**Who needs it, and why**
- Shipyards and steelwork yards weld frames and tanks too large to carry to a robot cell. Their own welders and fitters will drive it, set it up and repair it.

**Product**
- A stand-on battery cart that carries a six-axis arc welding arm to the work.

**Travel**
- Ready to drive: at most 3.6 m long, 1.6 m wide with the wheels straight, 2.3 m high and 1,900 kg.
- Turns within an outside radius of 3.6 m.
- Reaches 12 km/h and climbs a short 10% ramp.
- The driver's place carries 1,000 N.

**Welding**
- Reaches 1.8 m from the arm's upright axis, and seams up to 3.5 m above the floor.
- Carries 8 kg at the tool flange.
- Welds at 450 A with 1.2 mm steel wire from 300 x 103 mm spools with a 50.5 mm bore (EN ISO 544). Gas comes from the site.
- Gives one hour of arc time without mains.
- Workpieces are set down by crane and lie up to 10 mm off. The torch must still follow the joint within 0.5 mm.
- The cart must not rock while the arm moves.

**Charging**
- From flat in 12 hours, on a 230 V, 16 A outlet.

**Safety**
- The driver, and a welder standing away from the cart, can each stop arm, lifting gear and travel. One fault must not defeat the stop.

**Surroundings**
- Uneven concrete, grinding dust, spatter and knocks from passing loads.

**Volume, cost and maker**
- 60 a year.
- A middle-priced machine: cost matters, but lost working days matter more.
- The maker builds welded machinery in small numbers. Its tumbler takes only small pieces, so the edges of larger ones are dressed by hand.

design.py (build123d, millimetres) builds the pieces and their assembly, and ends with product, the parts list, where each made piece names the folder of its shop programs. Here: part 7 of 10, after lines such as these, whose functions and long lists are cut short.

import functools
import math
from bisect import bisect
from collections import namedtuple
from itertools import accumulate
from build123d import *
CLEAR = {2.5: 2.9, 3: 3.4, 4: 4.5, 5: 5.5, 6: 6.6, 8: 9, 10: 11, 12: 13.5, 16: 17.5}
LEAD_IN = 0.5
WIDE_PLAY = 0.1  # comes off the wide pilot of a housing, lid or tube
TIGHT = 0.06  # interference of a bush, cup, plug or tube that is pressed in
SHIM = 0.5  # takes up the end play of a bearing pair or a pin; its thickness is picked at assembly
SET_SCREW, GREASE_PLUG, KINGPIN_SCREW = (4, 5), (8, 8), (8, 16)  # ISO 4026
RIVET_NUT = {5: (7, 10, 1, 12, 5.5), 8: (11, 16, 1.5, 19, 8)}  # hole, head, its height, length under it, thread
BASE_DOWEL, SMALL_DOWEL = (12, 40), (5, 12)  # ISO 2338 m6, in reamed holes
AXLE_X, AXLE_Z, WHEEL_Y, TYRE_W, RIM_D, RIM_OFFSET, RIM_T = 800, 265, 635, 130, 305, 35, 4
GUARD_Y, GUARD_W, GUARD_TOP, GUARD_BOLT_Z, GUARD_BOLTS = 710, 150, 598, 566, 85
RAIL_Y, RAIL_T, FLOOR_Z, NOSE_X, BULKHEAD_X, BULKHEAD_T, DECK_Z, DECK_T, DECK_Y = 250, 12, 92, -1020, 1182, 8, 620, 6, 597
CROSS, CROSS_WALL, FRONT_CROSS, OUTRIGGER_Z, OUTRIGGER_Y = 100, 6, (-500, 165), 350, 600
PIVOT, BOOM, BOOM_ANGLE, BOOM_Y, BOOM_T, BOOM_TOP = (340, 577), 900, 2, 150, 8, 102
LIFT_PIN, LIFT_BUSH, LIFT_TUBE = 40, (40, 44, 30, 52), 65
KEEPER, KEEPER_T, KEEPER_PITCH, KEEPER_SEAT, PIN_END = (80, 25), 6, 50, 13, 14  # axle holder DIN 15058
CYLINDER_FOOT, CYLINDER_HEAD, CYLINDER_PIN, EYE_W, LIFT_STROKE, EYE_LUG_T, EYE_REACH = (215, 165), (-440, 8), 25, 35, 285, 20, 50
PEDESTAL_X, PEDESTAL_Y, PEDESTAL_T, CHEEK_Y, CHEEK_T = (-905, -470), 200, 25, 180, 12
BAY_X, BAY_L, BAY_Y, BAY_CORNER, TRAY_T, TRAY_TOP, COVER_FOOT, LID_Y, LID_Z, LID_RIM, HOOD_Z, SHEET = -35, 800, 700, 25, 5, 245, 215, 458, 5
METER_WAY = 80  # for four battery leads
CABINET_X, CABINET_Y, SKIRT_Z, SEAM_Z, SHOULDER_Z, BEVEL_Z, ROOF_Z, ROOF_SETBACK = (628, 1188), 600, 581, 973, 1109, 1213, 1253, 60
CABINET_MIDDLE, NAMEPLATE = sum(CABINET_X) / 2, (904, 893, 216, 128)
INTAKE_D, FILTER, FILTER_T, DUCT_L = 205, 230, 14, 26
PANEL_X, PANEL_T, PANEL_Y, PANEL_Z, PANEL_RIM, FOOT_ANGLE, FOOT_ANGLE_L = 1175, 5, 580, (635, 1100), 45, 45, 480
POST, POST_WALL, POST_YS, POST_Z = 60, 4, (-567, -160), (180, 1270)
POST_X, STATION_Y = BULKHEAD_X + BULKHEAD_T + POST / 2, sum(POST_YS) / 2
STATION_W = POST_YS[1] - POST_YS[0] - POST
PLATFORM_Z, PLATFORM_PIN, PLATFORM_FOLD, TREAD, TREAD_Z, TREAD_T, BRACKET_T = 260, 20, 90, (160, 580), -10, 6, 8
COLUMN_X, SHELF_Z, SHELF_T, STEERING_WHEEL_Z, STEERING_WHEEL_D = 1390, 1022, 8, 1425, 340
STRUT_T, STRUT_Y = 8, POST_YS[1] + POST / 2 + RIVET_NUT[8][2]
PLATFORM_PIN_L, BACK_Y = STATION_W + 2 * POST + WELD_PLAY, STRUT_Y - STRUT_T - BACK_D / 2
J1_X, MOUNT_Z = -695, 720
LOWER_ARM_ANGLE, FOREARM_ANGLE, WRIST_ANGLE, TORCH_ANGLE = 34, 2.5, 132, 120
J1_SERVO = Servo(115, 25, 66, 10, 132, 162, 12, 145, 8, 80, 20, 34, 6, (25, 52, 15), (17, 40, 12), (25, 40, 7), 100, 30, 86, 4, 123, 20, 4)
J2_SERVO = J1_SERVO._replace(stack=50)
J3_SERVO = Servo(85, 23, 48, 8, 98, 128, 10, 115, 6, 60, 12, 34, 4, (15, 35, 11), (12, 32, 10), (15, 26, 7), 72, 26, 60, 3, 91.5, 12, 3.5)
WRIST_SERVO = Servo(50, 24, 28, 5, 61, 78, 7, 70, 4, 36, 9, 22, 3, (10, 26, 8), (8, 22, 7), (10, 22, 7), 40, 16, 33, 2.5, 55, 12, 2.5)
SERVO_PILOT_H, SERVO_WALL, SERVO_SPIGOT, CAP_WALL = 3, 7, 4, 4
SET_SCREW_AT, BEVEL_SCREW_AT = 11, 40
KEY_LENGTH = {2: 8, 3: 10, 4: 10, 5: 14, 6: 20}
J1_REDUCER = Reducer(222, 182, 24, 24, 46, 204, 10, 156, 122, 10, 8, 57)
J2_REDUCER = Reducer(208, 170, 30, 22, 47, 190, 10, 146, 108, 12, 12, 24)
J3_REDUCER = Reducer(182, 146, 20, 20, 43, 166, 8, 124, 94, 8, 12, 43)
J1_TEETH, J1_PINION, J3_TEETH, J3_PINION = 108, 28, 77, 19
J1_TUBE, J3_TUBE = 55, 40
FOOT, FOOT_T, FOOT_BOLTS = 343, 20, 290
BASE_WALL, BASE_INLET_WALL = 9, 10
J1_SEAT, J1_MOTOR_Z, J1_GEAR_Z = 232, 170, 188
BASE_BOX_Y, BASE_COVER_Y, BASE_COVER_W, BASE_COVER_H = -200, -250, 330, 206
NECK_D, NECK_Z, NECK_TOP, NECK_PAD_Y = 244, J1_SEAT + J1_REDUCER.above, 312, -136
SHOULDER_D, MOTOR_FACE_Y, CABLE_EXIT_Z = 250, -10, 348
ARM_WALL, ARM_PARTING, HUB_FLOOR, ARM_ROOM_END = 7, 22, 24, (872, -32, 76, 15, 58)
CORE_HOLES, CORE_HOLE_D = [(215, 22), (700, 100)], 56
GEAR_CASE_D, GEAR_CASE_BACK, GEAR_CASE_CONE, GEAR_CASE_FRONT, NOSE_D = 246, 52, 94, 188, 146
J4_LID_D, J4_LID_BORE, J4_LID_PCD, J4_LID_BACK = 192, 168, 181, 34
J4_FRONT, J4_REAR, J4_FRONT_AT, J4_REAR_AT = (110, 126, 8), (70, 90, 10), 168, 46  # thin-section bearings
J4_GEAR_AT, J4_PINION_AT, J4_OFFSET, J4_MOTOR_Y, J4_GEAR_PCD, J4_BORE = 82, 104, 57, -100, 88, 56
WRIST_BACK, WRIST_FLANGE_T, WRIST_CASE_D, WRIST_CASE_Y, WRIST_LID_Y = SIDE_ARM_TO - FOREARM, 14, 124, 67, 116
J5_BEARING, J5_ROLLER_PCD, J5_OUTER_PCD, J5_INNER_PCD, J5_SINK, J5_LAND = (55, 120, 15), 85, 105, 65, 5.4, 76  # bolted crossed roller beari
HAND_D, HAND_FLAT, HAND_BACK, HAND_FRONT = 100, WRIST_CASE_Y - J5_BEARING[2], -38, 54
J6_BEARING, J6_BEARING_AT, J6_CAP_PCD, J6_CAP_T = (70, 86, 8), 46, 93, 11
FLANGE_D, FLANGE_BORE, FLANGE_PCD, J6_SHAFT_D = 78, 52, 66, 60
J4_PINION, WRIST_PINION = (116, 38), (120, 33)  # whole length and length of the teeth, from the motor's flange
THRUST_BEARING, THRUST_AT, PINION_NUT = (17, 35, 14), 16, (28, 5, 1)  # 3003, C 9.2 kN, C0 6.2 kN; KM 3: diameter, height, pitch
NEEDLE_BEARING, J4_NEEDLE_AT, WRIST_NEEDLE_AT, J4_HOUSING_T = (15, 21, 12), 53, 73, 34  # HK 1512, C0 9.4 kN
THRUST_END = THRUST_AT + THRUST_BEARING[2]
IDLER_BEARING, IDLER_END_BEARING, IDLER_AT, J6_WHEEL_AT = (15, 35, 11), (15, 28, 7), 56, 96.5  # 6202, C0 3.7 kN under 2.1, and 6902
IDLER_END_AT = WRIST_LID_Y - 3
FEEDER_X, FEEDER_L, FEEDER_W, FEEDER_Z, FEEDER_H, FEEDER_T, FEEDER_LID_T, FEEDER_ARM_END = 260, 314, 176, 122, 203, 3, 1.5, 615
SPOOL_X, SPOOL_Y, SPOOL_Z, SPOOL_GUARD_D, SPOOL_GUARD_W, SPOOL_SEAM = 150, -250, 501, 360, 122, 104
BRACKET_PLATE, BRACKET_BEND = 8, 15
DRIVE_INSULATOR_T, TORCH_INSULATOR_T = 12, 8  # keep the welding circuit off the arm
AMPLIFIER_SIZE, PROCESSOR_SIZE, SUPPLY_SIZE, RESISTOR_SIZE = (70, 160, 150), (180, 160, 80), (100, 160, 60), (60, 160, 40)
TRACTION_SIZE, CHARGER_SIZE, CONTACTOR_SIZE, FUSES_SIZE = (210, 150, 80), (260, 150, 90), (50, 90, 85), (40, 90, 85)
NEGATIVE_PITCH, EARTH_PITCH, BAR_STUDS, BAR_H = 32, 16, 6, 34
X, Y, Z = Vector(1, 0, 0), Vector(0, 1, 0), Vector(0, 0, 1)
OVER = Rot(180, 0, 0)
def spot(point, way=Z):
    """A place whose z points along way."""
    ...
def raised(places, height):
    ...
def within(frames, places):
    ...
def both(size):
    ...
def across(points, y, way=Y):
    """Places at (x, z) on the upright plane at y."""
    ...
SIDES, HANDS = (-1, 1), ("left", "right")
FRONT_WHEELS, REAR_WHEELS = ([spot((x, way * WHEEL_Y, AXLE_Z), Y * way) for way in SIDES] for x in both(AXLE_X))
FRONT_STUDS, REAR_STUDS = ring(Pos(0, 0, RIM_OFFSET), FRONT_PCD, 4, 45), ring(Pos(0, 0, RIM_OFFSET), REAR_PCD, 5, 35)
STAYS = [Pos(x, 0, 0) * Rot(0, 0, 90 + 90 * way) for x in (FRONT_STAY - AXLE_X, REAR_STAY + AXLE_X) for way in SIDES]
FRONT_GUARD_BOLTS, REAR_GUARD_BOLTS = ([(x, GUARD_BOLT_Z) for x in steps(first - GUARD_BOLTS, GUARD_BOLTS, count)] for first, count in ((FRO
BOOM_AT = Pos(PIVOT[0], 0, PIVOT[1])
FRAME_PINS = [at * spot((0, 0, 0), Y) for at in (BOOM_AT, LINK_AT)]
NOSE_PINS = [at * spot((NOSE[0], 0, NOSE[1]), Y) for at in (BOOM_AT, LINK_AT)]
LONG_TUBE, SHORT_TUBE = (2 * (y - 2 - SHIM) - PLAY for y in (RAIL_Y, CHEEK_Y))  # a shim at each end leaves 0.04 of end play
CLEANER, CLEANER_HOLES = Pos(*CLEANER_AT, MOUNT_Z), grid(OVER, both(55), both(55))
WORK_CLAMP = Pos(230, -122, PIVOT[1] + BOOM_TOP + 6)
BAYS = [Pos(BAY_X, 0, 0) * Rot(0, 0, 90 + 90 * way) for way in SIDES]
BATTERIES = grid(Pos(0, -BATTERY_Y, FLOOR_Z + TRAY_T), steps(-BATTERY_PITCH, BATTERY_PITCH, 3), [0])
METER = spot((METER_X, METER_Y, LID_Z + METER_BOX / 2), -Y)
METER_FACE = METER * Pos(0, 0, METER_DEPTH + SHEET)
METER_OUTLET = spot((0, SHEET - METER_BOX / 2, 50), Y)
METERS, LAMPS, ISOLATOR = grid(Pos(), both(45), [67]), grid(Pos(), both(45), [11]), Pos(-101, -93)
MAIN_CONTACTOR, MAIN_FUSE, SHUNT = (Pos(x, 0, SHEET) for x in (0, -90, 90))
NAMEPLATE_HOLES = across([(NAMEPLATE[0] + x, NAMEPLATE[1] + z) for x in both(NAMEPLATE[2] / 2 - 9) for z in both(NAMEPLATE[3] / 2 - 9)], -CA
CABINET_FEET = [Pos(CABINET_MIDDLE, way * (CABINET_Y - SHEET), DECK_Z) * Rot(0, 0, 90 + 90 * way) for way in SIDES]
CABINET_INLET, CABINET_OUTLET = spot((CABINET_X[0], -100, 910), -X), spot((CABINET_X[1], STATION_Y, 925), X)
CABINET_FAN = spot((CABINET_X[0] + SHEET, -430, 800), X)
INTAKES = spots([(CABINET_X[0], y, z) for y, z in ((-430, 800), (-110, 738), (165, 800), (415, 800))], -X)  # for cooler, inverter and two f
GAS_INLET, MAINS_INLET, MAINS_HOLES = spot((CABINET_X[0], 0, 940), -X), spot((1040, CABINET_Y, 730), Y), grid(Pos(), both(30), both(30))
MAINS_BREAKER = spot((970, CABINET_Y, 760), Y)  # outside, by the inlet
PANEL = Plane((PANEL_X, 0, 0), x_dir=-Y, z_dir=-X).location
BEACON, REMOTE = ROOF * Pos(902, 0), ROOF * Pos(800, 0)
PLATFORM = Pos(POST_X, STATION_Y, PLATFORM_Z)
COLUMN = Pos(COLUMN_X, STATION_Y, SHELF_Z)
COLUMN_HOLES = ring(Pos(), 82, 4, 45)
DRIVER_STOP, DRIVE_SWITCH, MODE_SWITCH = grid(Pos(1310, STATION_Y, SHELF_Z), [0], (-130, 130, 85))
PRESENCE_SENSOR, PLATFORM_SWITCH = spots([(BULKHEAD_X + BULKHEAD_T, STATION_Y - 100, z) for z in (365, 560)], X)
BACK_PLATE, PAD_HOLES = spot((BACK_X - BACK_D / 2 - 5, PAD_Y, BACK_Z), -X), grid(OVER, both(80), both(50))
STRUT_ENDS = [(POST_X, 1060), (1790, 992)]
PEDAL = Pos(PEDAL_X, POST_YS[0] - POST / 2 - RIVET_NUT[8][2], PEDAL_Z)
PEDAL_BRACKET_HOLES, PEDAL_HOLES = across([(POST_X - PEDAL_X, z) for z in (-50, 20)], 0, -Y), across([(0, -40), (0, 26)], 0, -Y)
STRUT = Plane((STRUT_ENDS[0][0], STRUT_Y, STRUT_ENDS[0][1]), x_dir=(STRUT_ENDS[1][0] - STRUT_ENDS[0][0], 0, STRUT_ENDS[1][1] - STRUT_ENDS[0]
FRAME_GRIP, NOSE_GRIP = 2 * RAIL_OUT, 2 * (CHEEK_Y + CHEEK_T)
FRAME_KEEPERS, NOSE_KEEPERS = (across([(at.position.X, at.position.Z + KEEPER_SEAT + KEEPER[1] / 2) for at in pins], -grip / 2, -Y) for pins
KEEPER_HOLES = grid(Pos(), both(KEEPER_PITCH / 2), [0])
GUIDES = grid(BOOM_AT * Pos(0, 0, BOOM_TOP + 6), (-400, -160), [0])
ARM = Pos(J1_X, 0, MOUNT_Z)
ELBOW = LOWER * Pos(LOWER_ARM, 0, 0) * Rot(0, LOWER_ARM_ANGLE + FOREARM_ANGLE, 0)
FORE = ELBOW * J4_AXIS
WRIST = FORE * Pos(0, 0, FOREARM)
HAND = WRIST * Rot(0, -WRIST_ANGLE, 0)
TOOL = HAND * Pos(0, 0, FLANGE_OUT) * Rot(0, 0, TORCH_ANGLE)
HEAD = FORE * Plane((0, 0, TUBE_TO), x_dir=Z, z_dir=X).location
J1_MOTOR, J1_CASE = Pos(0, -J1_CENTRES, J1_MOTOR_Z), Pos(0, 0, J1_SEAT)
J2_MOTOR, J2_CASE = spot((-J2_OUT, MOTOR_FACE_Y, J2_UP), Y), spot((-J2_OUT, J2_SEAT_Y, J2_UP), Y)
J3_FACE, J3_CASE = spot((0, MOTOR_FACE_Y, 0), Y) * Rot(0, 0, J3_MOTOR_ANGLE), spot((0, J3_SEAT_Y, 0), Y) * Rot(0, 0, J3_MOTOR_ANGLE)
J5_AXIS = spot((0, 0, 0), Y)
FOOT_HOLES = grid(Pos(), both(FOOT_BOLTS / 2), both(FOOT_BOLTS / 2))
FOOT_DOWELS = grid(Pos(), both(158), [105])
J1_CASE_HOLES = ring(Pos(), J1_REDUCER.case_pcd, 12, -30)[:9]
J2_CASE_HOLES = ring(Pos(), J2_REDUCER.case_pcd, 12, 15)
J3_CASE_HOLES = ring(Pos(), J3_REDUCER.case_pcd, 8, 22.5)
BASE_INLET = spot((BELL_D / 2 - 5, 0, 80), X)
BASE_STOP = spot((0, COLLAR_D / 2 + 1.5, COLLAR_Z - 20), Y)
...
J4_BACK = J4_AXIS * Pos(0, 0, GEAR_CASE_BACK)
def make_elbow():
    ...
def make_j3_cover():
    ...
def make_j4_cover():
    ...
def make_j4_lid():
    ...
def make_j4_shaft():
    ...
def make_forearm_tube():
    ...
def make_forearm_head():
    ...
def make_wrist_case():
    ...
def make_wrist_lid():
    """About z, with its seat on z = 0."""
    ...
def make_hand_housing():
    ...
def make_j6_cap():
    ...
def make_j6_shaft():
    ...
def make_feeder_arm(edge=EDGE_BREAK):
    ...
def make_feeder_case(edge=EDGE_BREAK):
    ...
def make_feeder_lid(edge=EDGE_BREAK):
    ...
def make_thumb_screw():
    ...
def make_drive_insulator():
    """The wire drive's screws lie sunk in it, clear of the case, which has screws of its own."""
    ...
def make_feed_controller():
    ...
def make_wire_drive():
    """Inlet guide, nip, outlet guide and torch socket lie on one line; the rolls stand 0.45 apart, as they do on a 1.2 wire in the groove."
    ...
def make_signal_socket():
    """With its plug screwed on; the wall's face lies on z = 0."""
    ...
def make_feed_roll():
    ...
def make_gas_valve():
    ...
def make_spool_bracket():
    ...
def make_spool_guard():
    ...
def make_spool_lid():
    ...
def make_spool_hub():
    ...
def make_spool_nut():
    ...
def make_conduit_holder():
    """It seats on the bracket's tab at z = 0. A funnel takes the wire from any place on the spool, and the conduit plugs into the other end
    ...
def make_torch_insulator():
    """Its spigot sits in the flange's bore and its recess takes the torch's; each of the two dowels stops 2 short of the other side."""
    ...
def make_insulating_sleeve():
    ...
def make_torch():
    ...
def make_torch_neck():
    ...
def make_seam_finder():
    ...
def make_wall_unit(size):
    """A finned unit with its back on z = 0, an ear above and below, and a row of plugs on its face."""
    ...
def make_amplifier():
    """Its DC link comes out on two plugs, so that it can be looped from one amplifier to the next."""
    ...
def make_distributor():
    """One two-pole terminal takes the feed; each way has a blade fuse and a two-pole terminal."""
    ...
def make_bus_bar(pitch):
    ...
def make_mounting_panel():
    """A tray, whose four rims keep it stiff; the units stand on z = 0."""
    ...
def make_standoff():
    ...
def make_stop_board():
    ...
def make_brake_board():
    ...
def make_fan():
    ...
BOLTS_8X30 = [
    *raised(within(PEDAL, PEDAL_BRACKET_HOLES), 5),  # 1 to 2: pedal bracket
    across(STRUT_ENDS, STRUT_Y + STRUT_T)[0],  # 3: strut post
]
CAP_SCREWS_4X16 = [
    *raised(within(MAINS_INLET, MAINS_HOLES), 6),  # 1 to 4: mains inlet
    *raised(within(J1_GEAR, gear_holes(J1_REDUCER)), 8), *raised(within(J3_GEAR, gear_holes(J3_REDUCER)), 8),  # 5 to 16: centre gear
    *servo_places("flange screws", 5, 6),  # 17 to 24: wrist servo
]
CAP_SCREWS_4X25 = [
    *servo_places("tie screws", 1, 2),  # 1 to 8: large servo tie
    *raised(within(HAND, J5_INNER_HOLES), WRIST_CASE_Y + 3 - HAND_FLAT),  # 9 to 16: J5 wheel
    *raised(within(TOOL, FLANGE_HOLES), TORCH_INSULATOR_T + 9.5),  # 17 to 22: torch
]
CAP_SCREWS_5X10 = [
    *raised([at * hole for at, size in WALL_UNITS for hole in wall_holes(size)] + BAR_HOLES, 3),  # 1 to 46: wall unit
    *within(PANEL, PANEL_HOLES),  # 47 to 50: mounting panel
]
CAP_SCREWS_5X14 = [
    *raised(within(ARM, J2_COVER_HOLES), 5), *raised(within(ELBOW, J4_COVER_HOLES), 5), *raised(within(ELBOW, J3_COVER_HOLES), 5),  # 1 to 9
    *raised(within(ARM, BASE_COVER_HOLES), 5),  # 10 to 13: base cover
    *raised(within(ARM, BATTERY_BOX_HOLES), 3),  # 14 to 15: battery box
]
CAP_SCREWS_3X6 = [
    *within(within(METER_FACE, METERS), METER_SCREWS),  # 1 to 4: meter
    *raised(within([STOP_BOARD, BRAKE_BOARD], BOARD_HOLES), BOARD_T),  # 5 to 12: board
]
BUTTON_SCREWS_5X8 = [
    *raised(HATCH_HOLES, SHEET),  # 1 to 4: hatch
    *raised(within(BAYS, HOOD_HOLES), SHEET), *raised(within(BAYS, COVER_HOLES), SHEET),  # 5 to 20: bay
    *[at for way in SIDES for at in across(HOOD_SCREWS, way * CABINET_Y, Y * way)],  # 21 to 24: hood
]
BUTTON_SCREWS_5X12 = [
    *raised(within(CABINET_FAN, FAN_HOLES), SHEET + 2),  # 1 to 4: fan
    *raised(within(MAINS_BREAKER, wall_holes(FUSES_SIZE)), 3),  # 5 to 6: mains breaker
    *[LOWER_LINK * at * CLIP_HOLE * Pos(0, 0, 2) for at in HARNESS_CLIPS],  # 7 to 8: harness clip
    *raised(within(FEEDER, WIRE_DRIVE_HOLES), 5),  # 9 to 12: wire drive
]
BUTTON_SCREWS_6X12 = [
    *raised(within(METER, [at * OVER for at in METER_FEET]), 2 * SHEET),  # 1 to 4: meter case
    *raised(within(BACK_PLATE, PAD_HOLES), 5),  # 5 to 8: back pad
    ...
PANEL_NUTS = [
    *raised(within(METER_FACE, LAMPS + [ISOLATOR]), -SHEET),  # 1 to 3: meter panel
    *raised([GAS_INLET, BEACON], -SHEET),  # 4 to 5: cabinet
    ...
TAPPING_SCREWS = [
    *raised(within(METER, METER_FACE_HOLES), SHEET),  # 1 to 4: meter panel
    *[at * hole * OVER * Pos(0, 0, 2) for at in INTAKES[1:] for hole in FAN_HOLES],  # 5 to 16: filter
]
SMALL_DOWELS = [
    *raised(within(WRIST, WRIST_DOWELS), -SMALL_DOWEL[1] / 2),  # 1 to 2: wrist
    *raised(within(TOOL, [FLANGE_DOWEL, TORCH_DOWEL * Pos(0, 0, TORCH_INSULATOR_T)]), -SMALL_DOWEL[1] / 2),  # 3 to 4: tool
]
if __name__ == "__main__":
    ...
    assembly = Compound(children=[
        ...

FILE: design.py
        BOOM_AT * Pos(CYLINDER_HEAD[0] - EYE_REACH - CROSS / 2, 0, CYLINDER_HEAD[1]) * make_box_section(CROSS, CROSS, CROSS_WALL, 2 * BOOM_Y),  # Boom cross beam-1
        *([*ends(FRAME_PINS[1:2], LONG_TUBE) + ends(NOSE_PINS[1:2], SHORT_TUBE), *ends(FRAME_PINS[0:1], LONG_TUBE) + ends(NOSE_PINS[0:1], SHORT_TUBE)] * make_flanged_bush(*LIFT_BUSH)),  # Lift bush
        *([*ends(FRAME_PINS, 2 * (RAIL_Y - SHIM)), *ends(NOSE_PINS, 2 * (CHEEK_Y - SHIM))] * make_round(50, SHIM, LIFT_PIN)),  # Pin shim 40
        *(FRAME_PINS * make_lift_pin(FRAME_GRIP)),  # Frame pin
        *(NOSE_PINS * make_lift_pin(NOSE_GRIP)),  # Nose pin
        *([*FRAME_KEEPERS, *NOSE_KEEPERS] * make_keeper()),  # Pin keeper
        *([*raised(within(FRAME_KEEPERS, KEEPER_HOLES), KEEPER_T), *raised(within(NOSE_KEEPERS, KEEPER_HOLES), KEEPER_T)] * make_bolt(10, 16)),  # Keeper screw
        *(GUIDES * make_cable_guide()),  # Cable guide
        WORK_CLAMP * make_work_clamp(),  # Work clamp magnet-1
        Pos() * make_hatch_cover(),  # Hatch cover-1
        Pos() * make_pedestal_plate(),  # Pedestal plate-1
        *([Pos(0, y) for y in both(CHEEK_Y + CHEEK_T / 2)] * make_pedestal_cheek()),  # Pedestal cheek
        Pos(PEDESTAL_X[0], 0, MOUNT_Z - PEDESTAL_T) * make_pedestal_web(),  # Pedestal web-1
        CLEANER * make_torch_cleaner(),  # Torch cleaner-1
        *(BUTTON_SCREWS_5X8 * make_button_screw(5, 8)),  # Button screw 5x8
        *(raised(within(CLEANER, CLEANER_HOLES), PEDESTAL_T) * make_bolt(8, 35)),  # Torch cleaner bolt
        *(within(BAYS, BATTERIES) * make_battery()),  # Battery
        *(BAYS * make_bay_hood()),  # Bay hood
        *([BAYS[0], BAYS[1]] * make_bay_cover()),  # Bay cover
        *([BAYS[0], BAYS[1]] * make_lid_rim()),  # Lid rim
        BAYS[0] * make_bay_lid(True),  # Left bay lid-1
        BAYS[1] * make_bay_lid(False),  # Right bay lid-1
        METER * make_meter_case(),  # Meter case-1
        METER_FACE * make_meter_panel(),  # Meter panel-1
        METER * MAIN_CONTACTOR * make_switchgear(70, 150, 85),  # Main contactor-1
        METER * MAIN_FUSE * make_fuse_holder(),  # Main fuse-1
        METER * SHUNT * make_switchgear(40, 130, 30),  # Shunt-1
        METER_FACE * METERS[0] * make_meter(),  # Voltmeter-1
        METER_FACE * METERS[0] * make_meter_dial(),  # Voltmeter dial-1
        METER_FACE * METERS[1] * make_meter(),  # Ammeter-1
        METER_FACE * METERS[1] * make_meter_dial(),  # Ammeter dial-1
        METER_FACE * LAMPS[0] * make_panel_device(29, 14, 50),  # Red lamp-1
        METER_FACE * LAMPS[1] * make_panel_device(29, 14, 50),  # Green lamp-1
        METER_FACE * ISOLATOR * make_panel_device(31, 18, 56),  # Main switch-1
        *(raised(PANEL_NUTS, -5) * make_panel_nut(22)),  # Panel nut
        METER * METER_OUTLET * make_grommet(METER_WAY, METER_WAY - 8, 2 * SHEET),  # Meter box grommet-1
        *(TAPPING_SCREWS * make_tapping_screw()),  # Tapping screw
        *(BUTTON_SCREWS_6X12 * make_button_screw(6, 12)),  # Button screw 6x12
        *(CAP_SCREWS_3X6 * make_cap_screw(3, 6)),  # Cap screw 3x6
        Pos(0, SHEET / 2 - CABINET_Y) * make_cabinet_side(True),  # Cabinet left side-1
        Pos(0, CABINET_Y - SHEET / 2) * make_cabinet_side(False),  # Cabinet right side-1
        Pos() * make_cabinet_front(),  # Cabinet front-1
        Pos() * make_cabinet_rear(),  # Cabinet rear-1
        *(CABINET_FEET * make_cabinet_foot()),  # Cabinet foot
        *([Pos(0, y) for y in both(CABINET_Y - SHEET - 2.5)] * make_cabinet_bar()),  # Cabinet bar
        *([Pos(PANEL_X + PANEL_T, y) for y in both(PANEL_Y - 20)] * make_panel_bar()),  # Panel bar
        PANEL * make_mounting_panel(),  # Mounting panel-1
        Pos() * make_nameplate(),  # Nameplate-1
        Pos() * make_hood(),  # Hood-1
        *([Pos(CABINET_MIDDLE, 0) * Rot(0, 0, turn) for turn in (0, 180)] * make_hood_end()),  # Hood end
        *([*[at * OVER for at in raised(NAMEPLATE_HOLES, -SHEET)], *[MAINS_INLET * at * Pos(0, 0, -SHEET) * OVER for at in MAINS_HOLES]] * make_lock_nut(4)),  # Lock nut 4
        MAINS_INLET * make_mains_inlet(),  # Mains inlet-1
        GAS_INLET * make_panel_device(20, 24, 40),  # Gas inlet-1
        CABINET_FAN * make_fan(),  # Cabinet fan-1
        CABINET_INLET * make_grommet(100, 90, SHEET),  # Cabinet inlet grommet-1
        CABINET_OUTLET * make_grommet(60, 52, SHEET),  # Cabinet outlet grommet-1
        *(within([STOP_BOARD, BRAKE_BOARD], BOARD_HOLES) * make_standoff()),  # Board standoff
        STOP_BOARD * make_stop_board(),  # Stop board-1
        BRAKE_BOARD * make_brake_board(),  # Brake board-1
        *(raised(NAMEPLATE_HOLES, SHEET) * make_button_screw(4, 10)),  # Nameplate screw
        INTAKES[0] * make_filter(0),  # Fan filter-1
        *(INTAKES[1:] * make_filter(DUCT_L)),  # Intake filter
        *(BUTTON_SCREWS_5X12 * make_button_screw(5, 12)),  # Button screw 5x12
        *(CAP_SCREWS_4X16 * make_cap_screw(4, 16)),  # Cap screw 4x16
        *(AMPLIFIERS * make_amplifier()),  # Servo amplifier
        PROCESSOR * make_wall_unit(PROCESSOR_SIZE),  # Processor-1
        SUPPLY * make_wall_unit(SUPPLY_SIZE),  # Converter-1
        DISTRIBUTOR * make_distributor(),  # Distributor-1
        RESISTOR * make_wall_unit(RESISTOR_SIZE),  # Braking resistor-1
        TRACTION * make_wall_unit(TRACTION_SIZE),  # Traction controller-1
        CHARGER * make_wall_unit(CHARGER_SIZE),  # Charger-1
        *(CONTACTORS * make_wall_unit(CONTACTOR_SIZE)),  # Contactor
        FUSE_BLOCK * make_wall_unit(FUSES_SIZE),  # Fuse block-1
        MAINS_BREAKER * make_wall_unit(FUSES_SIZE),  # Mains breaker-1
        RECEIVER * make_wall_unit(FUSES_SIZE),  # Radio receiver-1
        INTERLOCK * make_wall_unit(FUSES_SIZE),  # Interlock relay-1
        NEGATIVE_BAR * make_bus_bar(NEGATIVE_PITCH),  # Negative bar-1
        EARTH_BAR * make_bus_bar(EARTH_PITCH),  # Earth bar-1
        *(CAP_SCREWS_5X10 * make_cap_screw(5, 10)),  # Cap screw 5x10
        BEACON * make_beacon(),  # Beacon-1
        REMOTE * make_remote(),  # Radio remote-1
        REMOTE * make_round(30, 5),  # Remote magnet-1
        COLUMN * Pos(0, 0, -SHELF_T) * make_steering_unit(),  # Steering unit-1
        COLUMN * Pos(0, 0, -SHELF_T) * make_steering_spool(),  # Steering spool-1
        COLUMN * make_column_tube(),  # Steering column-1
        COLUMN * make_column_shaft(),  # Column shaft-1
        Pos(COLUMN_X, STATION_Y, STEERING_WHEEL_Z) * make_steering_wheel(),  # Steering wheel-1
        Pos(COLUMN_X, STATION_Y, STEERING_WHEEL_Z - 38) * make_lock_nut(12),  # Steering wheel nut-1
        *(raised(within(COLUMN, COLUMN_HOLES), 6) * make_cap_screw(10, 30)),  # Column screw
        DRIVER_STOP * make_panel_device(40, 32, 62),  # Stop button-1
        DRIVE_SWITCH * make_panel_device(31, 24, 56),  # Drive switch-1
        MODE_SWITCH * make_panel_device(31, 24, 56),  # Mode switch-1
        PRESENCE_SENSOR * make_panel_device(26, 8, 45),  # Presence sensor-1
        PLATFORM_SWITCH * make_panel_device(22, 36, 45),  # Platform switch-1
        *([Pos(POST_X, y, POST_Z[1]) for y in POST_YS] * make_post_plug()),  # Post plug
        BACK_PLATE * make_back_pad(),  # Back pad-1
        *(raised(across(STRUT_ENDS[:1], STRUT_Y) + within(PEDAL, PEDAL_BRACKET_HOLES), -RIVET_NUT[8][2]) * make_rivet_nut(8)),  # Rivet nut 8
        STRUT * make_strut(),  # Guard strut-1
        *([PLATFORM * Pos(0, y) for y in both((STATION_W - BRACKET_T - 1) / 2)] * make_platform_bracket()),  # Platform bracket
        PLATFORM * make_tread(),  # Tread-1
        PLATFORM * spot((0, 0, 0), -Y) * make_platform_pin(),  # Platform pin-1
        PLATFORM * spot((0, -PLATFORM_PIN_L / 2, 0), -Y) * make_pin_cap(),  # Pin cap-1
        PLATFORM * spot((0, PLATFORM_PIN_L / 2, 0), Y) * make_round(30, 8, CLEAR[8]),  # Pin washer-1
        PEDAL * make_pedal_bracket(),  # Pedal bracket-1
        PEDAL * make_pedal_housing(),  # Pedal housing-1
        PEDAL * make_pedal(),  # Pedal-1
        *(BOLTS_8X30 * make_bolt(8, 30)),  # Bolt 8x30
        *(STAYS * make_guard_stay()),  # Mudguard stay
        *([Pos(-AXLE_X, -(GUARD_Y - (GUARD_W + SHEET) / 2)), Pos(-AXLE_X, GUARD_Y - (GUARD_W + SHEET) / 2)] * make_guard_band(False)),  # Front mudguard
        *([Pos(-AXLE_X, -(GUARD_Y - SHEET / 2)), Pos(-AXLE_X, GUARD_Y - SHEET / 2)] * make_guard_lip(False)),  # Front mudguard lip
        *([*[Pos(-AXLE_X, 0) * at for way in SIDES for at in across(FRONT_GUARD_BOLTS, way * GUARD_Y, Y * way)], *[Pos(AXLE_X, 0) * at for way in SIDES for at in across(REAR_GUARD_BOLTS, way * GUARD_Y, Y * way)]] * make_button_screw(8, 10)),  # Mudguard screw
        *(FRONT_WHEELS * make_rim(FRONT_STUDS)),  # Front rim
        *(FRONT_WHEELS * make_tyre()),  # Front tyre
        *([*raised(within(FRONT_WHEELS, FRONT_STUDS), RIM_T), *raised(within(REAR_WHEELS, REAR_STUDS), RIM_T)] * make_bolt(12, 20)),  # Wheel bolt
        *([Pos(AXLE_X, -(GUARD_Y - (GUARD_W + SHEET) / 2)), Pos(AXLE_X, GUARD_Y - (GUARD_W + SHEET) / 2)] * make_guard_band(True)),  # Rear mudguard
        *([Pos(AXLE_X, -(GUARD_Y - SHEET / 2)), Pos(AXLE_X, GUARD_Y - SHEET / 2)] * make_guard_lip(True)),  # Rear mudguard lip
        *(REAR_WHEELS * make_rim(REAR_STUDS)),  # Rear rim
        *(REAR_WHEELS * make_tyre()),  # Rear tyre
        ARM * make_base(),  # Arm base-1
        ARM * make_turret(),  # Turret-1
        LOWER_LINK * make_lower_arm(),  # Lower arm-1
        ELBOW * make_elbow(),  # Elbow-1
        HEAD * make_forearm_head(),  # Forearm head-1
        ARM * make_base_cover(),  # Base cover-1
        MOTORS[1] * Rot(90, 0, 0) * make_j2_cover(),  # J2 cover-1
        ELBOW * Pos(0, MOTOR_FACE_Y) * make_j3_cover(),  # J3 cover-1
        ELBOW * Pos(0, J4_MOTOR_Y) * make_j4_cover(),  # J4 cover-1
        ARM * Pos(0, 0, J1_MOTOR_Z) * make_cable_tube(J1_TUBE, 124),  # J1 cable tube-1
        ELBOW * J3_FACE * make_cable_tube(J3_TUBE, 122),  # J3 cable tube-1
        ARM * Pos(0, 0, NECK_Z + 12) * OVER * make_lip_seal(J1_TUBE, 70, 8),  # J1 tube seal-1
        LOWER_LINK * J3_HUB * Pos(0, 0, 11) * OVER * make_lip_seal(J3_TUBE, 52, 7),  # J3 tube seal-1
        *([*within(ARM, J1_PLUGS), *within(ARM, J2_PLUGS), *within(ELBOW, J3_PLUGS), *within(FORE, J4_PLUGS), *within(WRIST * J5_AXIS * Pos(0, 0, WRIST_LID_Y), WRIST_PLUGS)] * make_set_screw(*GREASE_PLUG)),  # Grease plug
        ARM * spot((0, BASE_BOX_Y, 105), -Y) * make_battery_box(),  # Encoder battery box-1
        ARM * BASE_INLET * make_grommet(56, 50, BASE_INLET_WALL),  # Base grommet-1
        ARM * J1_CASE * make_reducer_case(J1_REDUCER, J1_CASE_HOLES, 10),  # J1 reducer case-1
        ARM * J1_CASE * make_reducer_carrier(J1_REDUCER, True),  # J1 reducer carrier-1
        *([ARM * J1_CASE * Pos(0, 0, z) for z in main_bearing_levels(J1_REDUCER)] * make_main_bearing(J1_REDUCER)),  # J1 main bearing
        ARM * J1_CASE * Pos(0, 0, J1_REDUCER.above - 4) * OVER * make_lip_seal(J1_REDUCER.carrier, J1_REDUCER.carrier + 14, 7),  # J1 reducer seal-1
        J1_GEAR * make_input_sleeve(J1_REDUCER),  # J1 reducer input-1
        *(within(ARM * J1_CASE * Pos(0, 0, 15 - J1_REDUCER.below), [at * OVER for at in output_holes(J1_REDUCER)]) * make_cap_screw(10, 75)),  # J1 output screw
        J1_GEAR * make_centre_gear(J1_REDUCER, J1_TEETH),  # J1 centre gear-1
        *(within(ARM * Pos(0, 0, J1_MOTOR_Z), [at * OVER for at in J1_CASE_HOLES]) * make_cap_screw(10, 80)),  # J1 case screw
        servo_place(1, "flange") * make_servo_housing(J1_SERVO),  # J1 servo housing-1
        servo_place(1, "flange") * make_servo_shaft(J1_SERVO),  # J1 servo shaft-1

        servo_place(1, "stator") * make_stator(J1_SERVO),  # J1 stator-1
        servo_place(1, "stator") * make_windings(J1_SERVO),  # J1 windings-1
        servo_place(1, "stator") * make_magnet_rotor(J1_SERVO),  # J1 magnet rotor-1
        *(servo_places("brake", 1, 2) * make_servo_shield(J1_SERVO)),  # Large servo shield
        *(servo_places("brake", 1, 2) * make_servo_cap(J1_SERVO)),  # Large servo cap
        *(servo_places("brake", 1, 2) * make_brake_body(J1_SERVO)),  # Large brake
        *(servo_places("brake", 1, 2) * make_brake_disc(J1_SERVO)),  # Large brake disc
        *(servo_places("shim", 1, 2) * make_round(J1_SERVO.rear[1] - WIDE_PLAY, SHIM, 28)),  # Large servo shim
        *(servo_places("seal", 1, 2) * make_lip_seal(*J1_SERVO.seal)),  # Large servo seal
        *(servo_places("encoder", 1, 2, 3, 4, 5, 6) * make_encoder()),  # Encoder
        *(servo_places("encoder", 1, 2, 3, 4, 5, 6) * make_encoder_disc()),  # Encoder disc
        *(servo_places("socket", 1, 2) * make_motor_socket(J1_SERVO.socket, True)),  # Large motor socket
        *(servo_places("socket", 3, 4) * make_motor_socket(WRIST_SERVO.socket, True)),  # Angled motor socket
        *(servo_places("socket", 5, 6) * make_motor_socket(WRIST_SERVO.socket, False)),  # Straight motor socket
        *(servo_places("front bearing", 1, 2) * make_inner_ring(*J1_SERVO.front)),  # Large servo front bearing inner ring
        *(servo_places("front bearing", 1, 2) * make_outer_ring(*J1_SERVO.front)),  # Large servo front bearing outer ring
        *(servo_places("rear bearing", 1, 2) * make_inner_ring(*J1_SERVO.rear)),  # Large servo rear bearing inner ring
        *(servo_places("rear bearing", 1, 2) * make_outer_ring(*J1_SERVO.rear)),  # Large servo rear bearing outer ring
        *([servo_place(1, "brake key"), servo_place(2, "brake key"), WRIST * J5_AXIS * IDLER_KEY] * make_key(5, KEY_LENGTH[5])),  # Key 5
        *(servo_places("brake screws", 1, 2) * make_cap_screw(4, 35)),  # Large brake screw
        *(servo_places("encoder screws", 1, 2, 3, 4, 5, 6) * make_cap_screw(2.5, 12)),  # Encoder screw
        *(CAP_SCREWS_4X25 * make_cap_screw(4, 25)),  # Cap screw 4x25
        *(servo_places("output key", 1, 2) * make_key(6, KEY_LENGTH[6])),  # Key 6
        servo_place(1, "pinion") * make_pinion(J1_SERVO, J1_PINION),  # J1 pinion-1
        *([servo_place(1, "set screw"), servo_place(2, "set screw"), servo_place(3, "set screw"), servo_place(4, "set screw"), *within([HAND, HAND * Rot(0, 0, 180)], [on_shaft(J6_SHAFT_D + 2 + TIGHT, BEVEL_SCREW_AT)]), servo_place(5, "set screw"), servo_place(6, "set screw")] * make_set_screw(*SET_SCREW)),  # Set screw
        ARM * BASE_STOP * make_cap_screw(10, 16),  # J1 stop bolt-1
        ARM * J2_CASE * make_reducer_case(J2_REDUCER, J2_CASE_HOLES, CLEAR[10]),  # J2 reducer case-1
        LOWER_LINK * Pos(0, 0, -J2_REDUCER.above) * make_reducer_carrier(J2_REDUCER),  # J2 reducer carrier-1
        *([ARM * J2_CASE * Pos(0, 0, z) for z in main_bearing_levels(J2_REDUCER)] * make_main_bearing(J2_REDUCER)),  # J2 main bearing
        ARM * J2_CASE * Pos(0, 0, J2_REDUCER.above - 4) * OVER * make_lip_seal(J2_REDUCER.carrier, J2_REDUCER.carrier + 14, 7),  # J2 reducer seal-1
        servo_place(2, "flange") * make_input_shaft(),  # J2 reducer input-1
        *(raised(within(ARM * J2_CASE, J2_CASE_HOLES), J2_REDUCER.flange_t) * make_cap_screw(10, 40)),  # J2 case screw
        servo_place(2, "flange") * make_servo_housing(J2_SERVO),  # J2 servo housing-1
        servo_place(2, "flange") * make_servo_shaft(J2_SERVO),  # J2 servo shaft-1
        servo_place(2, "stator") * make_stator(J2_SERVO),  # J2 stator-1
        servo_place(2, "stator") * make_windings(J2_SERVO),  # J2 windings-1
        servo_place(2, "stator") * make_magnet_rotor(J2_SERVO),  # J2 magnet rotor-1
        *(servo_place(2, "flange screws") * make_cap_screw(8, 25)),  # J2 servo screw
        *(CAP_SCREWS_5X14 * make_cap_screw(5, 14)),  # Cap screw 5x14
        *(raised(within(LOWER_LINK, output_holes(J2_REDUCER)), HUB_FLOOR) * make_cap_screw(12, 45)),  # J2 output screw
        LOWER_LINK * HUBS[0][0] * make_hub_cover(HUBS[0][1], 0),  # J2 hub cover-1
        LOWER_LINK * HUBS[1][0] * make_hub_cover(HUBS[1][1], 40),  # J3 hub cover-1
        *([LOWER_LINK * Pos(x, y, 1) * OVER for x, y in CORE_HOLES] * make_core_plug()),  # Core plug
        LOWER_LINK * HUBS[1][0] * Pos(0, 0, 2) * make_grommet(40, 32, 2),  # J3 grommet-1
        *(within(LOWER_LINK, HARNESS_CLIPS) * make_harness_clip()),  # Harness clip
        *([*(LOWER_LINK * at * CLIP_HOLE * Pos(0, 0, -2) * OVER for at in HARNESS_CLIPS), *(MAINS_BREAKER * at * Pos(0, 0, -SHEET) * OVER for at in wall_holes(FUSES_SIZE))] * make_lock_nut(5)),  # Lock nut 5
        ELBOW * J3_CASE * make_reducer_case(J3_REDUCER, J3_CASE_HOLES, CLEAR[8]),  # J3 reducer case-1
        LOWER_LINK * J3_HUB * Pos(0, 0, -J3_REDUCER.above) * make_reducer_carrier(J3_REDUCER),  # J3 reducer carrier-1
        *([ELBOW * J3_CASE * Pos(0, 0, z) for z in main_bearing_levels(J3_REDUCER)] * make_main_bearing(J3_REDUCER)),  # J3 main bearing
        ELBOW * J3_CASE * Pos(0, 0, J3_REDUCER.above - 4) * OVER * make_lip_seal(J3_REDUCER.carrier, J3_REDUCER.carrier + 14, 7),  # J3 reducer seal-1
        J3_GEAR * make_input_sleeve(J3_REDUCER),  # J3 reducer input-1
        J3_GEAR * make_centre_gear(J3_REDUCER, J3_TEETH),  # J3 centre gear-1
        *(raised(within(ELBOW * J3_CASE, J3_CASE_HOLES), J3_REDUCER.flange_t) * make_cap_screw(8, 35)),  # J3 case screw
        servo_place(3, "flange") * make_servo_housing(J3_SERVO),  # J3 servo housing-1
        servo_place(3, "flange") * make_servo_shaft(J3_SERVO),  # J3 servo shaft-1
        servo_place(3, "stator") * make_stator(J3_SERVO),  # J3 stator-1
        servo_place(3, "stator") * make_windings(J3_SERVO),  # J3 windings-1
        servo_place(3, "stator") * make_magnet_rotor(J3_SERVO),  # J3 magnet rotor-1
        servo_place(3, "brake") * make_servo_shield(J3_SERVO),  # J3 servo shield-1
        servo_place(3, "brake") * make_servo_cap(J3_SERVO),  # J3 servo cap-1
        servo_place(3, "brake") * make_brake_body(J3_SERVO),  # J3 brake-1
        servo_place(3, "brake") * make_brake_disc(J3_SERVO),  # J3 brake disc-1
        servo_place(3, "shim") * make_round(J3_SERVO.rear[1] - WIDE_PLAY, SHIM, 22),  # J3 servo shim-1
        servo_place(3, "seal") * make_lip_seal(*J3_SERVO.seal),  # J3 servo seal-1
        servo_place(3, "front bearing") * make_inner_ring(*J3_SERVO.front),  # J3 servo front bearing inner ring-1
        servo_place(3, "front bearing") * make_outer_ring(*J3_SERVO.front),  # J3 servo front bearing outer ring-1
        servo_place(3, "rear bearing") * make_inner_ring(*J3_SERVO.rear),  # J3 servo rear bearing inner ring-1
        servo_place(3, "rear bearing") * make_outer_ring(*J3_SERVO.rear),  # J3 servo rear bearing outer ring-1
        *([servo_place(3, "brake key"), servo_place(3, "output key")] * make_key(4, KEY_LENGTH[4])),  # Key 4
        *(servo_place(3, "brake screws") * make_cap_screw(3, 30)),  # J3 brake screw
        *(servo_place(3, "tie screws") * make_cap_screw(3, 20)),  # J3 servo tie screw
        servo_place(3, "pinion") * make_pinion(J3_SERVO, J3_PINION),  # J3 pinion-1
        *(servo_place(3, "flange screws") * make_cap_screw(6, 18)),  # J3 servo screw
        FORE * make_j4_shaft(),  # J4 shaft-1
        FORE * make_j4_lid(),  # J4 lid-1
        FORE * make_j4_ring_gear(),  # J4 hypoid wheel-1
        FORE * Pos(0, 0, J4_FRONT_AT) * make_inner_ring(*J4_FRONT),  # J4 front bearing inner ring-1
        FORE * Pos(0, 0, J4_FRONT_AT) * make_outer_ring(*J4_FRONT),  # J4 front bearing outer ring-1
        FORE * Pos(0, 0, J4_REAR_AT) * make_inner_ring(*J4_REAR),  # J4 rear bearing inner ring-1
        FORE * Pos(0, 0, J4_REAR_AT) * make_outer_ring(*J4_REAR),  # J4 rear bearing outer ring-1
        FORE * Pos(0, 0, GEAR_CASE_FRONT) * OVER * make_lip_seal(*J4_FRONT),  # J4 front seal-1
        FORE * Pos(0, 0, J4_LID_BACK) * make_lip_seal(J4_REAR[0], 85, 8),  # J4 rear seal-1
        *(raised(within(FORE, J4_GEAR_HOLES), 10) * make_cap_screw(5, 20)),  # J4 wheel screw
        FORE * Pos(0, 0, J4_REAR_AT - SHIM) * make_round(J4_REAR[1] - WIDE_PLAY, SHIM, 82),  # J4 shim-1
        *(raised(within(ELBOW * J4_BACK, J4_LID_HOLES), 8) * make_cap_screw(5, 18)),  # J4 lid screw
        *(servo_places("flange", 4, 5, 6) * make_servo_housing(WRIST_SERVO)),  # Wrist servo housing
        *(servo_places("flange", 4, 5, 6) * make_servo_shaft(WRIST_SERVO)),  # Wrist servo shaft
        *(servo_places("stator", 4, 5, 6) * make_stator(WRIST_SERVO)),  # Wrist stator
        *(servo_places("stator", 4, 5, 6) * make_windings(WRIST_SERVO)),  # Wrist windings
        *(servo_places("stator", 4, 5, 6) * make_magnet_rotor(WRIST_SERVO)),  # Wrist magnet rotor
        *(servo_places("brake", 4, 5, 6) * make_servo_shield(WRIST_SERVO)),  # Wrist servo shield
        *(servo_places("brake", 4, 5, 6) * make_servo_cap(WRIST_SERVO)),  # Wrist servo cap
        *(servo_places("brake", 4, 5, 6) * make_brake_body(WRIST_SERVO)),  # Wrist brake
        *(servo_places("brake", 4, 5, 6) * make_brake_disc(WRIST_SERVO)),  # Wrist brake disc
        *(servo_places("shim", 4, 5, 6) * make_round(WRIST_SERVO.rear[1] - WIDE_PLAY, SHIM, 15)),  # Wrist servo shim
        *(servo_places("seal", 4, 5, 6) * make_lip_seal(*WRIST_SERVO.seal)),  # Wrist servo seal
        *(servo_places("front bearing", 4, 5, 6) * make_inner_ring(*WRIST_SERVO.front)),  # Wrist servo front bearing inner ring
        *(servo_places("front bearing", 4, 5, 6) * make_outer_ring(*WRIST_SERVO.front)),  # Wrist servo front bearing outer ring
        *(servo_places("rear bearing", 4, 5, 6) * make_inner_ring(*WRIST_SERVO.rear)),  # Wrist servo rear bearing inner ring
        *(servo_places("rear bearing", 4, 5, 6) * make_outer_ring(*WRIST_SERVO.rear)),  # Wrist servo rear bearing outer ring
        *(servo_places("brake key", 4, 5, 6) * make_key(2, KEY_LENGTH[2])),  # Key 2
        *(servo_places("brake screws", 4, 5, 6) * make_cap_screw(2.5, 20)),  # Wrist brake screw
        *(servo_places("tie screws", 4, 5, 6) * make_cap_screw(2.5, 16)),  # Wrist servo tie screw
        *(servo_places("output key", 4, 5, 6) * make_key(3, KEY_LENGTH[3])),  # Key 3
        servo_place(4, "flange") * make_hypoid_pinion(*J4_PINION),  # J4 hypoid pinion-1
        MOTORS[3] * make_j4_pinion_housing(),  # J4 pinion housing-1
        *(servo_places("flange screws", 4) * make_cap_screw(4, 50)),  # J4 servo screw
        *(raised(within(LOWER_LINK * J3_HUB, output_holes(J3_REDUCER)), HUB_FLOOR) * make_cap_screw(8, 40)),  # J3 output screw
        *([LOWER_LINK * at * hole for at, d in HUBS for hole in raised(hub_holes(d), 2)] * make_button_screw(4, 8)),  # Hub cover screw
        FORE * make_forearm_tube(),  # Forearm tube-1
        *(within(FORE, TUBE_HOLES[0] + TUBE_HOLES[1]) * make_sunk_screw(6, 16)),  # Forearm screw
        WRIST * make_wrist_case(),  # Wrist case-1
        WRIST * J5_AXIS * Pos(0, 0, WRIST_LID_Y) * make_wrist_lid(),  # Wrist lid-1
        HAND * make_hand_housing(),  # Hand housing-1
        HAND * Pos(0, 0, HAND_FRONT) * make_j6_cap(),  # J6 cap-1
        HAND * Rot(0, 0, TORCH_ANGLE) * make_j6_shaft(),  # J6 shaft-1
        WRIST * J5_AXIS * Pos(0, 0, WRIST_CASE_Y - J5_BEARING[2]) * make_j5_outer_ring(),  # J5 bearing outer ring-1
        HAND * J5_AXIS * Pos(0, 0, WRIST_CASE_Y - J5_BEARING[2]) * make_j5_inner_ring(),  # J5 bearing inner ring-1
        HAND * J5_AXIS * make_j5_ring_gear(),  # J5 hypoid wheel-1
        WRIST * J5_AXIS * make_j6_ring_gear(),  # J6 hypoid wheel-1
        WRIST * J5_AXIS * make_bevel_shaft(),  # Bevel pinion-1
        HAND * make_bevel_ring(),  # Bevel wheel-1
        HAND * Pos(0, 0, HAND_FRONT + J6_CAP_T) * OVER * make_lip_seal(74, 84, 8),  # J6 front seal-1
        HAND * Pos(0, 0, HAND_BACK) * make_lip_seal(J6_SHAFT_D, 72, 8),  # J6 rear seal-1
        *(raised(within(WRIST, J5_OUTER_HOLES), J5_BEARING[2] - J5_SINK) * make_cap_screw(5, 16)),  # J5 bearing screw
        HAND * Pos(0, 0, J6_BEARING_AT) * make_inner_ring(*J6_BEARING),  # J6 bearing inner ring-1
        HAND * Pos(0, 0, J6_BEARING_AT) * make_outer_ring(*J6_BEARING),  # J6 bearing outer ring-1
        *(raised(within(HAND, J6_CAP_HOLES), J6_CAP_T) * make_cap_screw(3, 18)),  # J6 cap screw
        WRIST * J5_AXIS * Pos(0, 0, IDLER_AT) * make_inner_ring(*IDLER_BEARING),  # Idler bearing inner ring-1
        WRIST * J5_AXIS * Pos(0, 0, IDLER_END_AT) * make_inner_ring(*IDLER_END_BEARING),  # Idler end bearing inner ring-1
        WRIST * J5_AXIS * Pos(0, 0, IDLER_AT) * make_outer_ring(*IDLER_BEARING),  # Idler bearing outer ring-1
        WRIST * J5_AXIS * Pos(0, 0, IDLER_END_AT) * make_outer_ring(*IDLER_END_BEARING),  # Idler end bearing outer ring-1
        WRIST * J5_AXIS * Pos(0, 0, IDLER_AT + IDLER_BEARING[2]) * make_round(18, J6_WHEEL_AT - IDLER_AT - IDLER_BEARING[2], IDLER_BEARING[0] + 0.2),  # Idler spacer-1
        servo_place(5, "flange") * make_hypoid_pinion(*WRIST_PINION),  # J5 hypoid pinion-1
        *(raised(MOTORS[4:] + MOTORS[3:4], THRUST_AT) * make_inner_ring(*THRUST_BEARING)),  # Wrist pinion bearing inner ring
        *(raised(MOTORS[4:] + MOTORS[3:4], THRUST_AT) * make_outer_ring(*THRUST_BEARING)),  # Wrist pinion bearing outer ring
        *(raised(MOTORS[4:] + MOTORS[3:4], SERVO_PILOT_H) * make_pinion_spacer()),  # Pinion spacer
        *(raised(MOTORS[4:] + MOTORS[3:4], THRUST_END) * make_pinion_nut()),  # Pinion nut
        *(raised(MOTORS[4:] + MOTORS[3:4], THRUST_END) * make_round(THRUST_BEARING[1] - WIDE_PLAY, SHIM, PINION_NUT[0] + 2)),  # Pinion shim
        *([*raised(MOTORS[4:], WRIST_NEEDLE_AT), *raised(MOTORS[3:4], J4_NEEDLE_AT)] * make_round(NEEDLE_BEARING[1], NEEDLE_BEARING[2], NEEDLE_BEARING[0], 0.3)),  # Pinion needle bearing
        servo_place(6, "flange") * make_hypoid_pinion(*WRIST_PINION),  # J6 hypoid pinion-1
        *(raised(within(WRIST, WRIST_HOLES), WRIST_FLANGE_T) * make_cap_screw(5, 25)),  # Wrist screw
        *(SMALL_DOWELS * make_round(*SMALL_DOWEL, 0, LEAD_IN)),  # Small dowel
        *(raised(within(WRIST, WRIST_LID_HOLES), 4) * make_cap_screw(4, 12)),  # Wrist lid screw
        *([*raised(within(ARM, FOOT_HOLES[:2]), FOOT_T), *raised(within(ARM, FOOT_HOLES[2:3]), FOOT_T), *raised(within(ARM, FOOT_HOLES[3:]), FOOT_T)] * make_cap_screw(16, 45)),  # Arm foot bolt
        *(raised(within(ARM, FOOT_DOWELS), -PEDESTAL_T) * make_round(*BASE_DOWEL, 0, 1)),  # Base dowel
        ARM * make_spool_bracket(),  # Spool bracket-1
        ARM * SPOOL * make_spool_guard(),  # Spool guard-1
        ARM * SPOOL * make_spool_lid(),  # Spool lid-1
        ARM * SPOOL * make_spool_hub(),  # Spool hub-1
        ARM * SPOOL * Pos(0, 0, SPOOL_GUARD_W) * make_spool_nut(),  # Spool nut-1
        ARM * WIRE_GUIDE * make_conduit_holder(),  # Conduit holder-1
        *(raised(within(ARM * SPOOL, SPOOL_HOLES), BRACKET_PLATE) * make_button_screw(6, 20)),  # Spool screw
        ELBOW * make_feeder_arm(),  # Feeder arm-1
        FEEDER * make_feeder_case(),  # Feeder case-1
        FEEDER * make_feeder_lid(),  # Feeder lid-1
        FEEDER * make_wire_drive(),  # Wire drive-1
        FEEDER * FEED_ROLL * make_feed_roll(),  # Feed roll-1
        FEEDER * GAS_VALVE * make_gas_valve(),  # Gas valve-1
        *(raised(within(FEEDER, FEEDER_LID_HOLES), RIVET_NUT[5][2] + FEEDER_LID_T) * make_thumb_screw()),  # Feeder knob
        *(within(FEEDER, FEEDER_LID_HOLES) * make_rivet_nut(5)),  # Rivet nut 5
        FEEDER * FEEDER_INLET * make_grommet(60, 52, FEEDER_T),  # Feeder grommet-1
        FEEDER * make_drive_insulator(),  # Drive insulator-1
        FEEDER * FEED_CONTROLLER * make_feed_controller(),  # Feed controller-1
        FEEDER * TORCH_SOCKET * make_grommet(50, 42.4, FEEDER_T),  # Socket bush-1
        FEEDER * SIGNAL_SOCKET * make_signal_socket(),  # Signal socket-1
        TOOL * make_torch(),  # Torch body-1
        TOOL * make_torch_neck(),  # Torch neck-1
        TOOL * make_seam_finder(),  # Seam finder-1
        TOOL * make_torch_insulator(),  # Torch insulator-1
        *(raised(within(TOOL, FLANGE_HOLES), TORCH_INSULATOR_T + 8) * make_insulating_sleeve()),  # Insulating sleeve
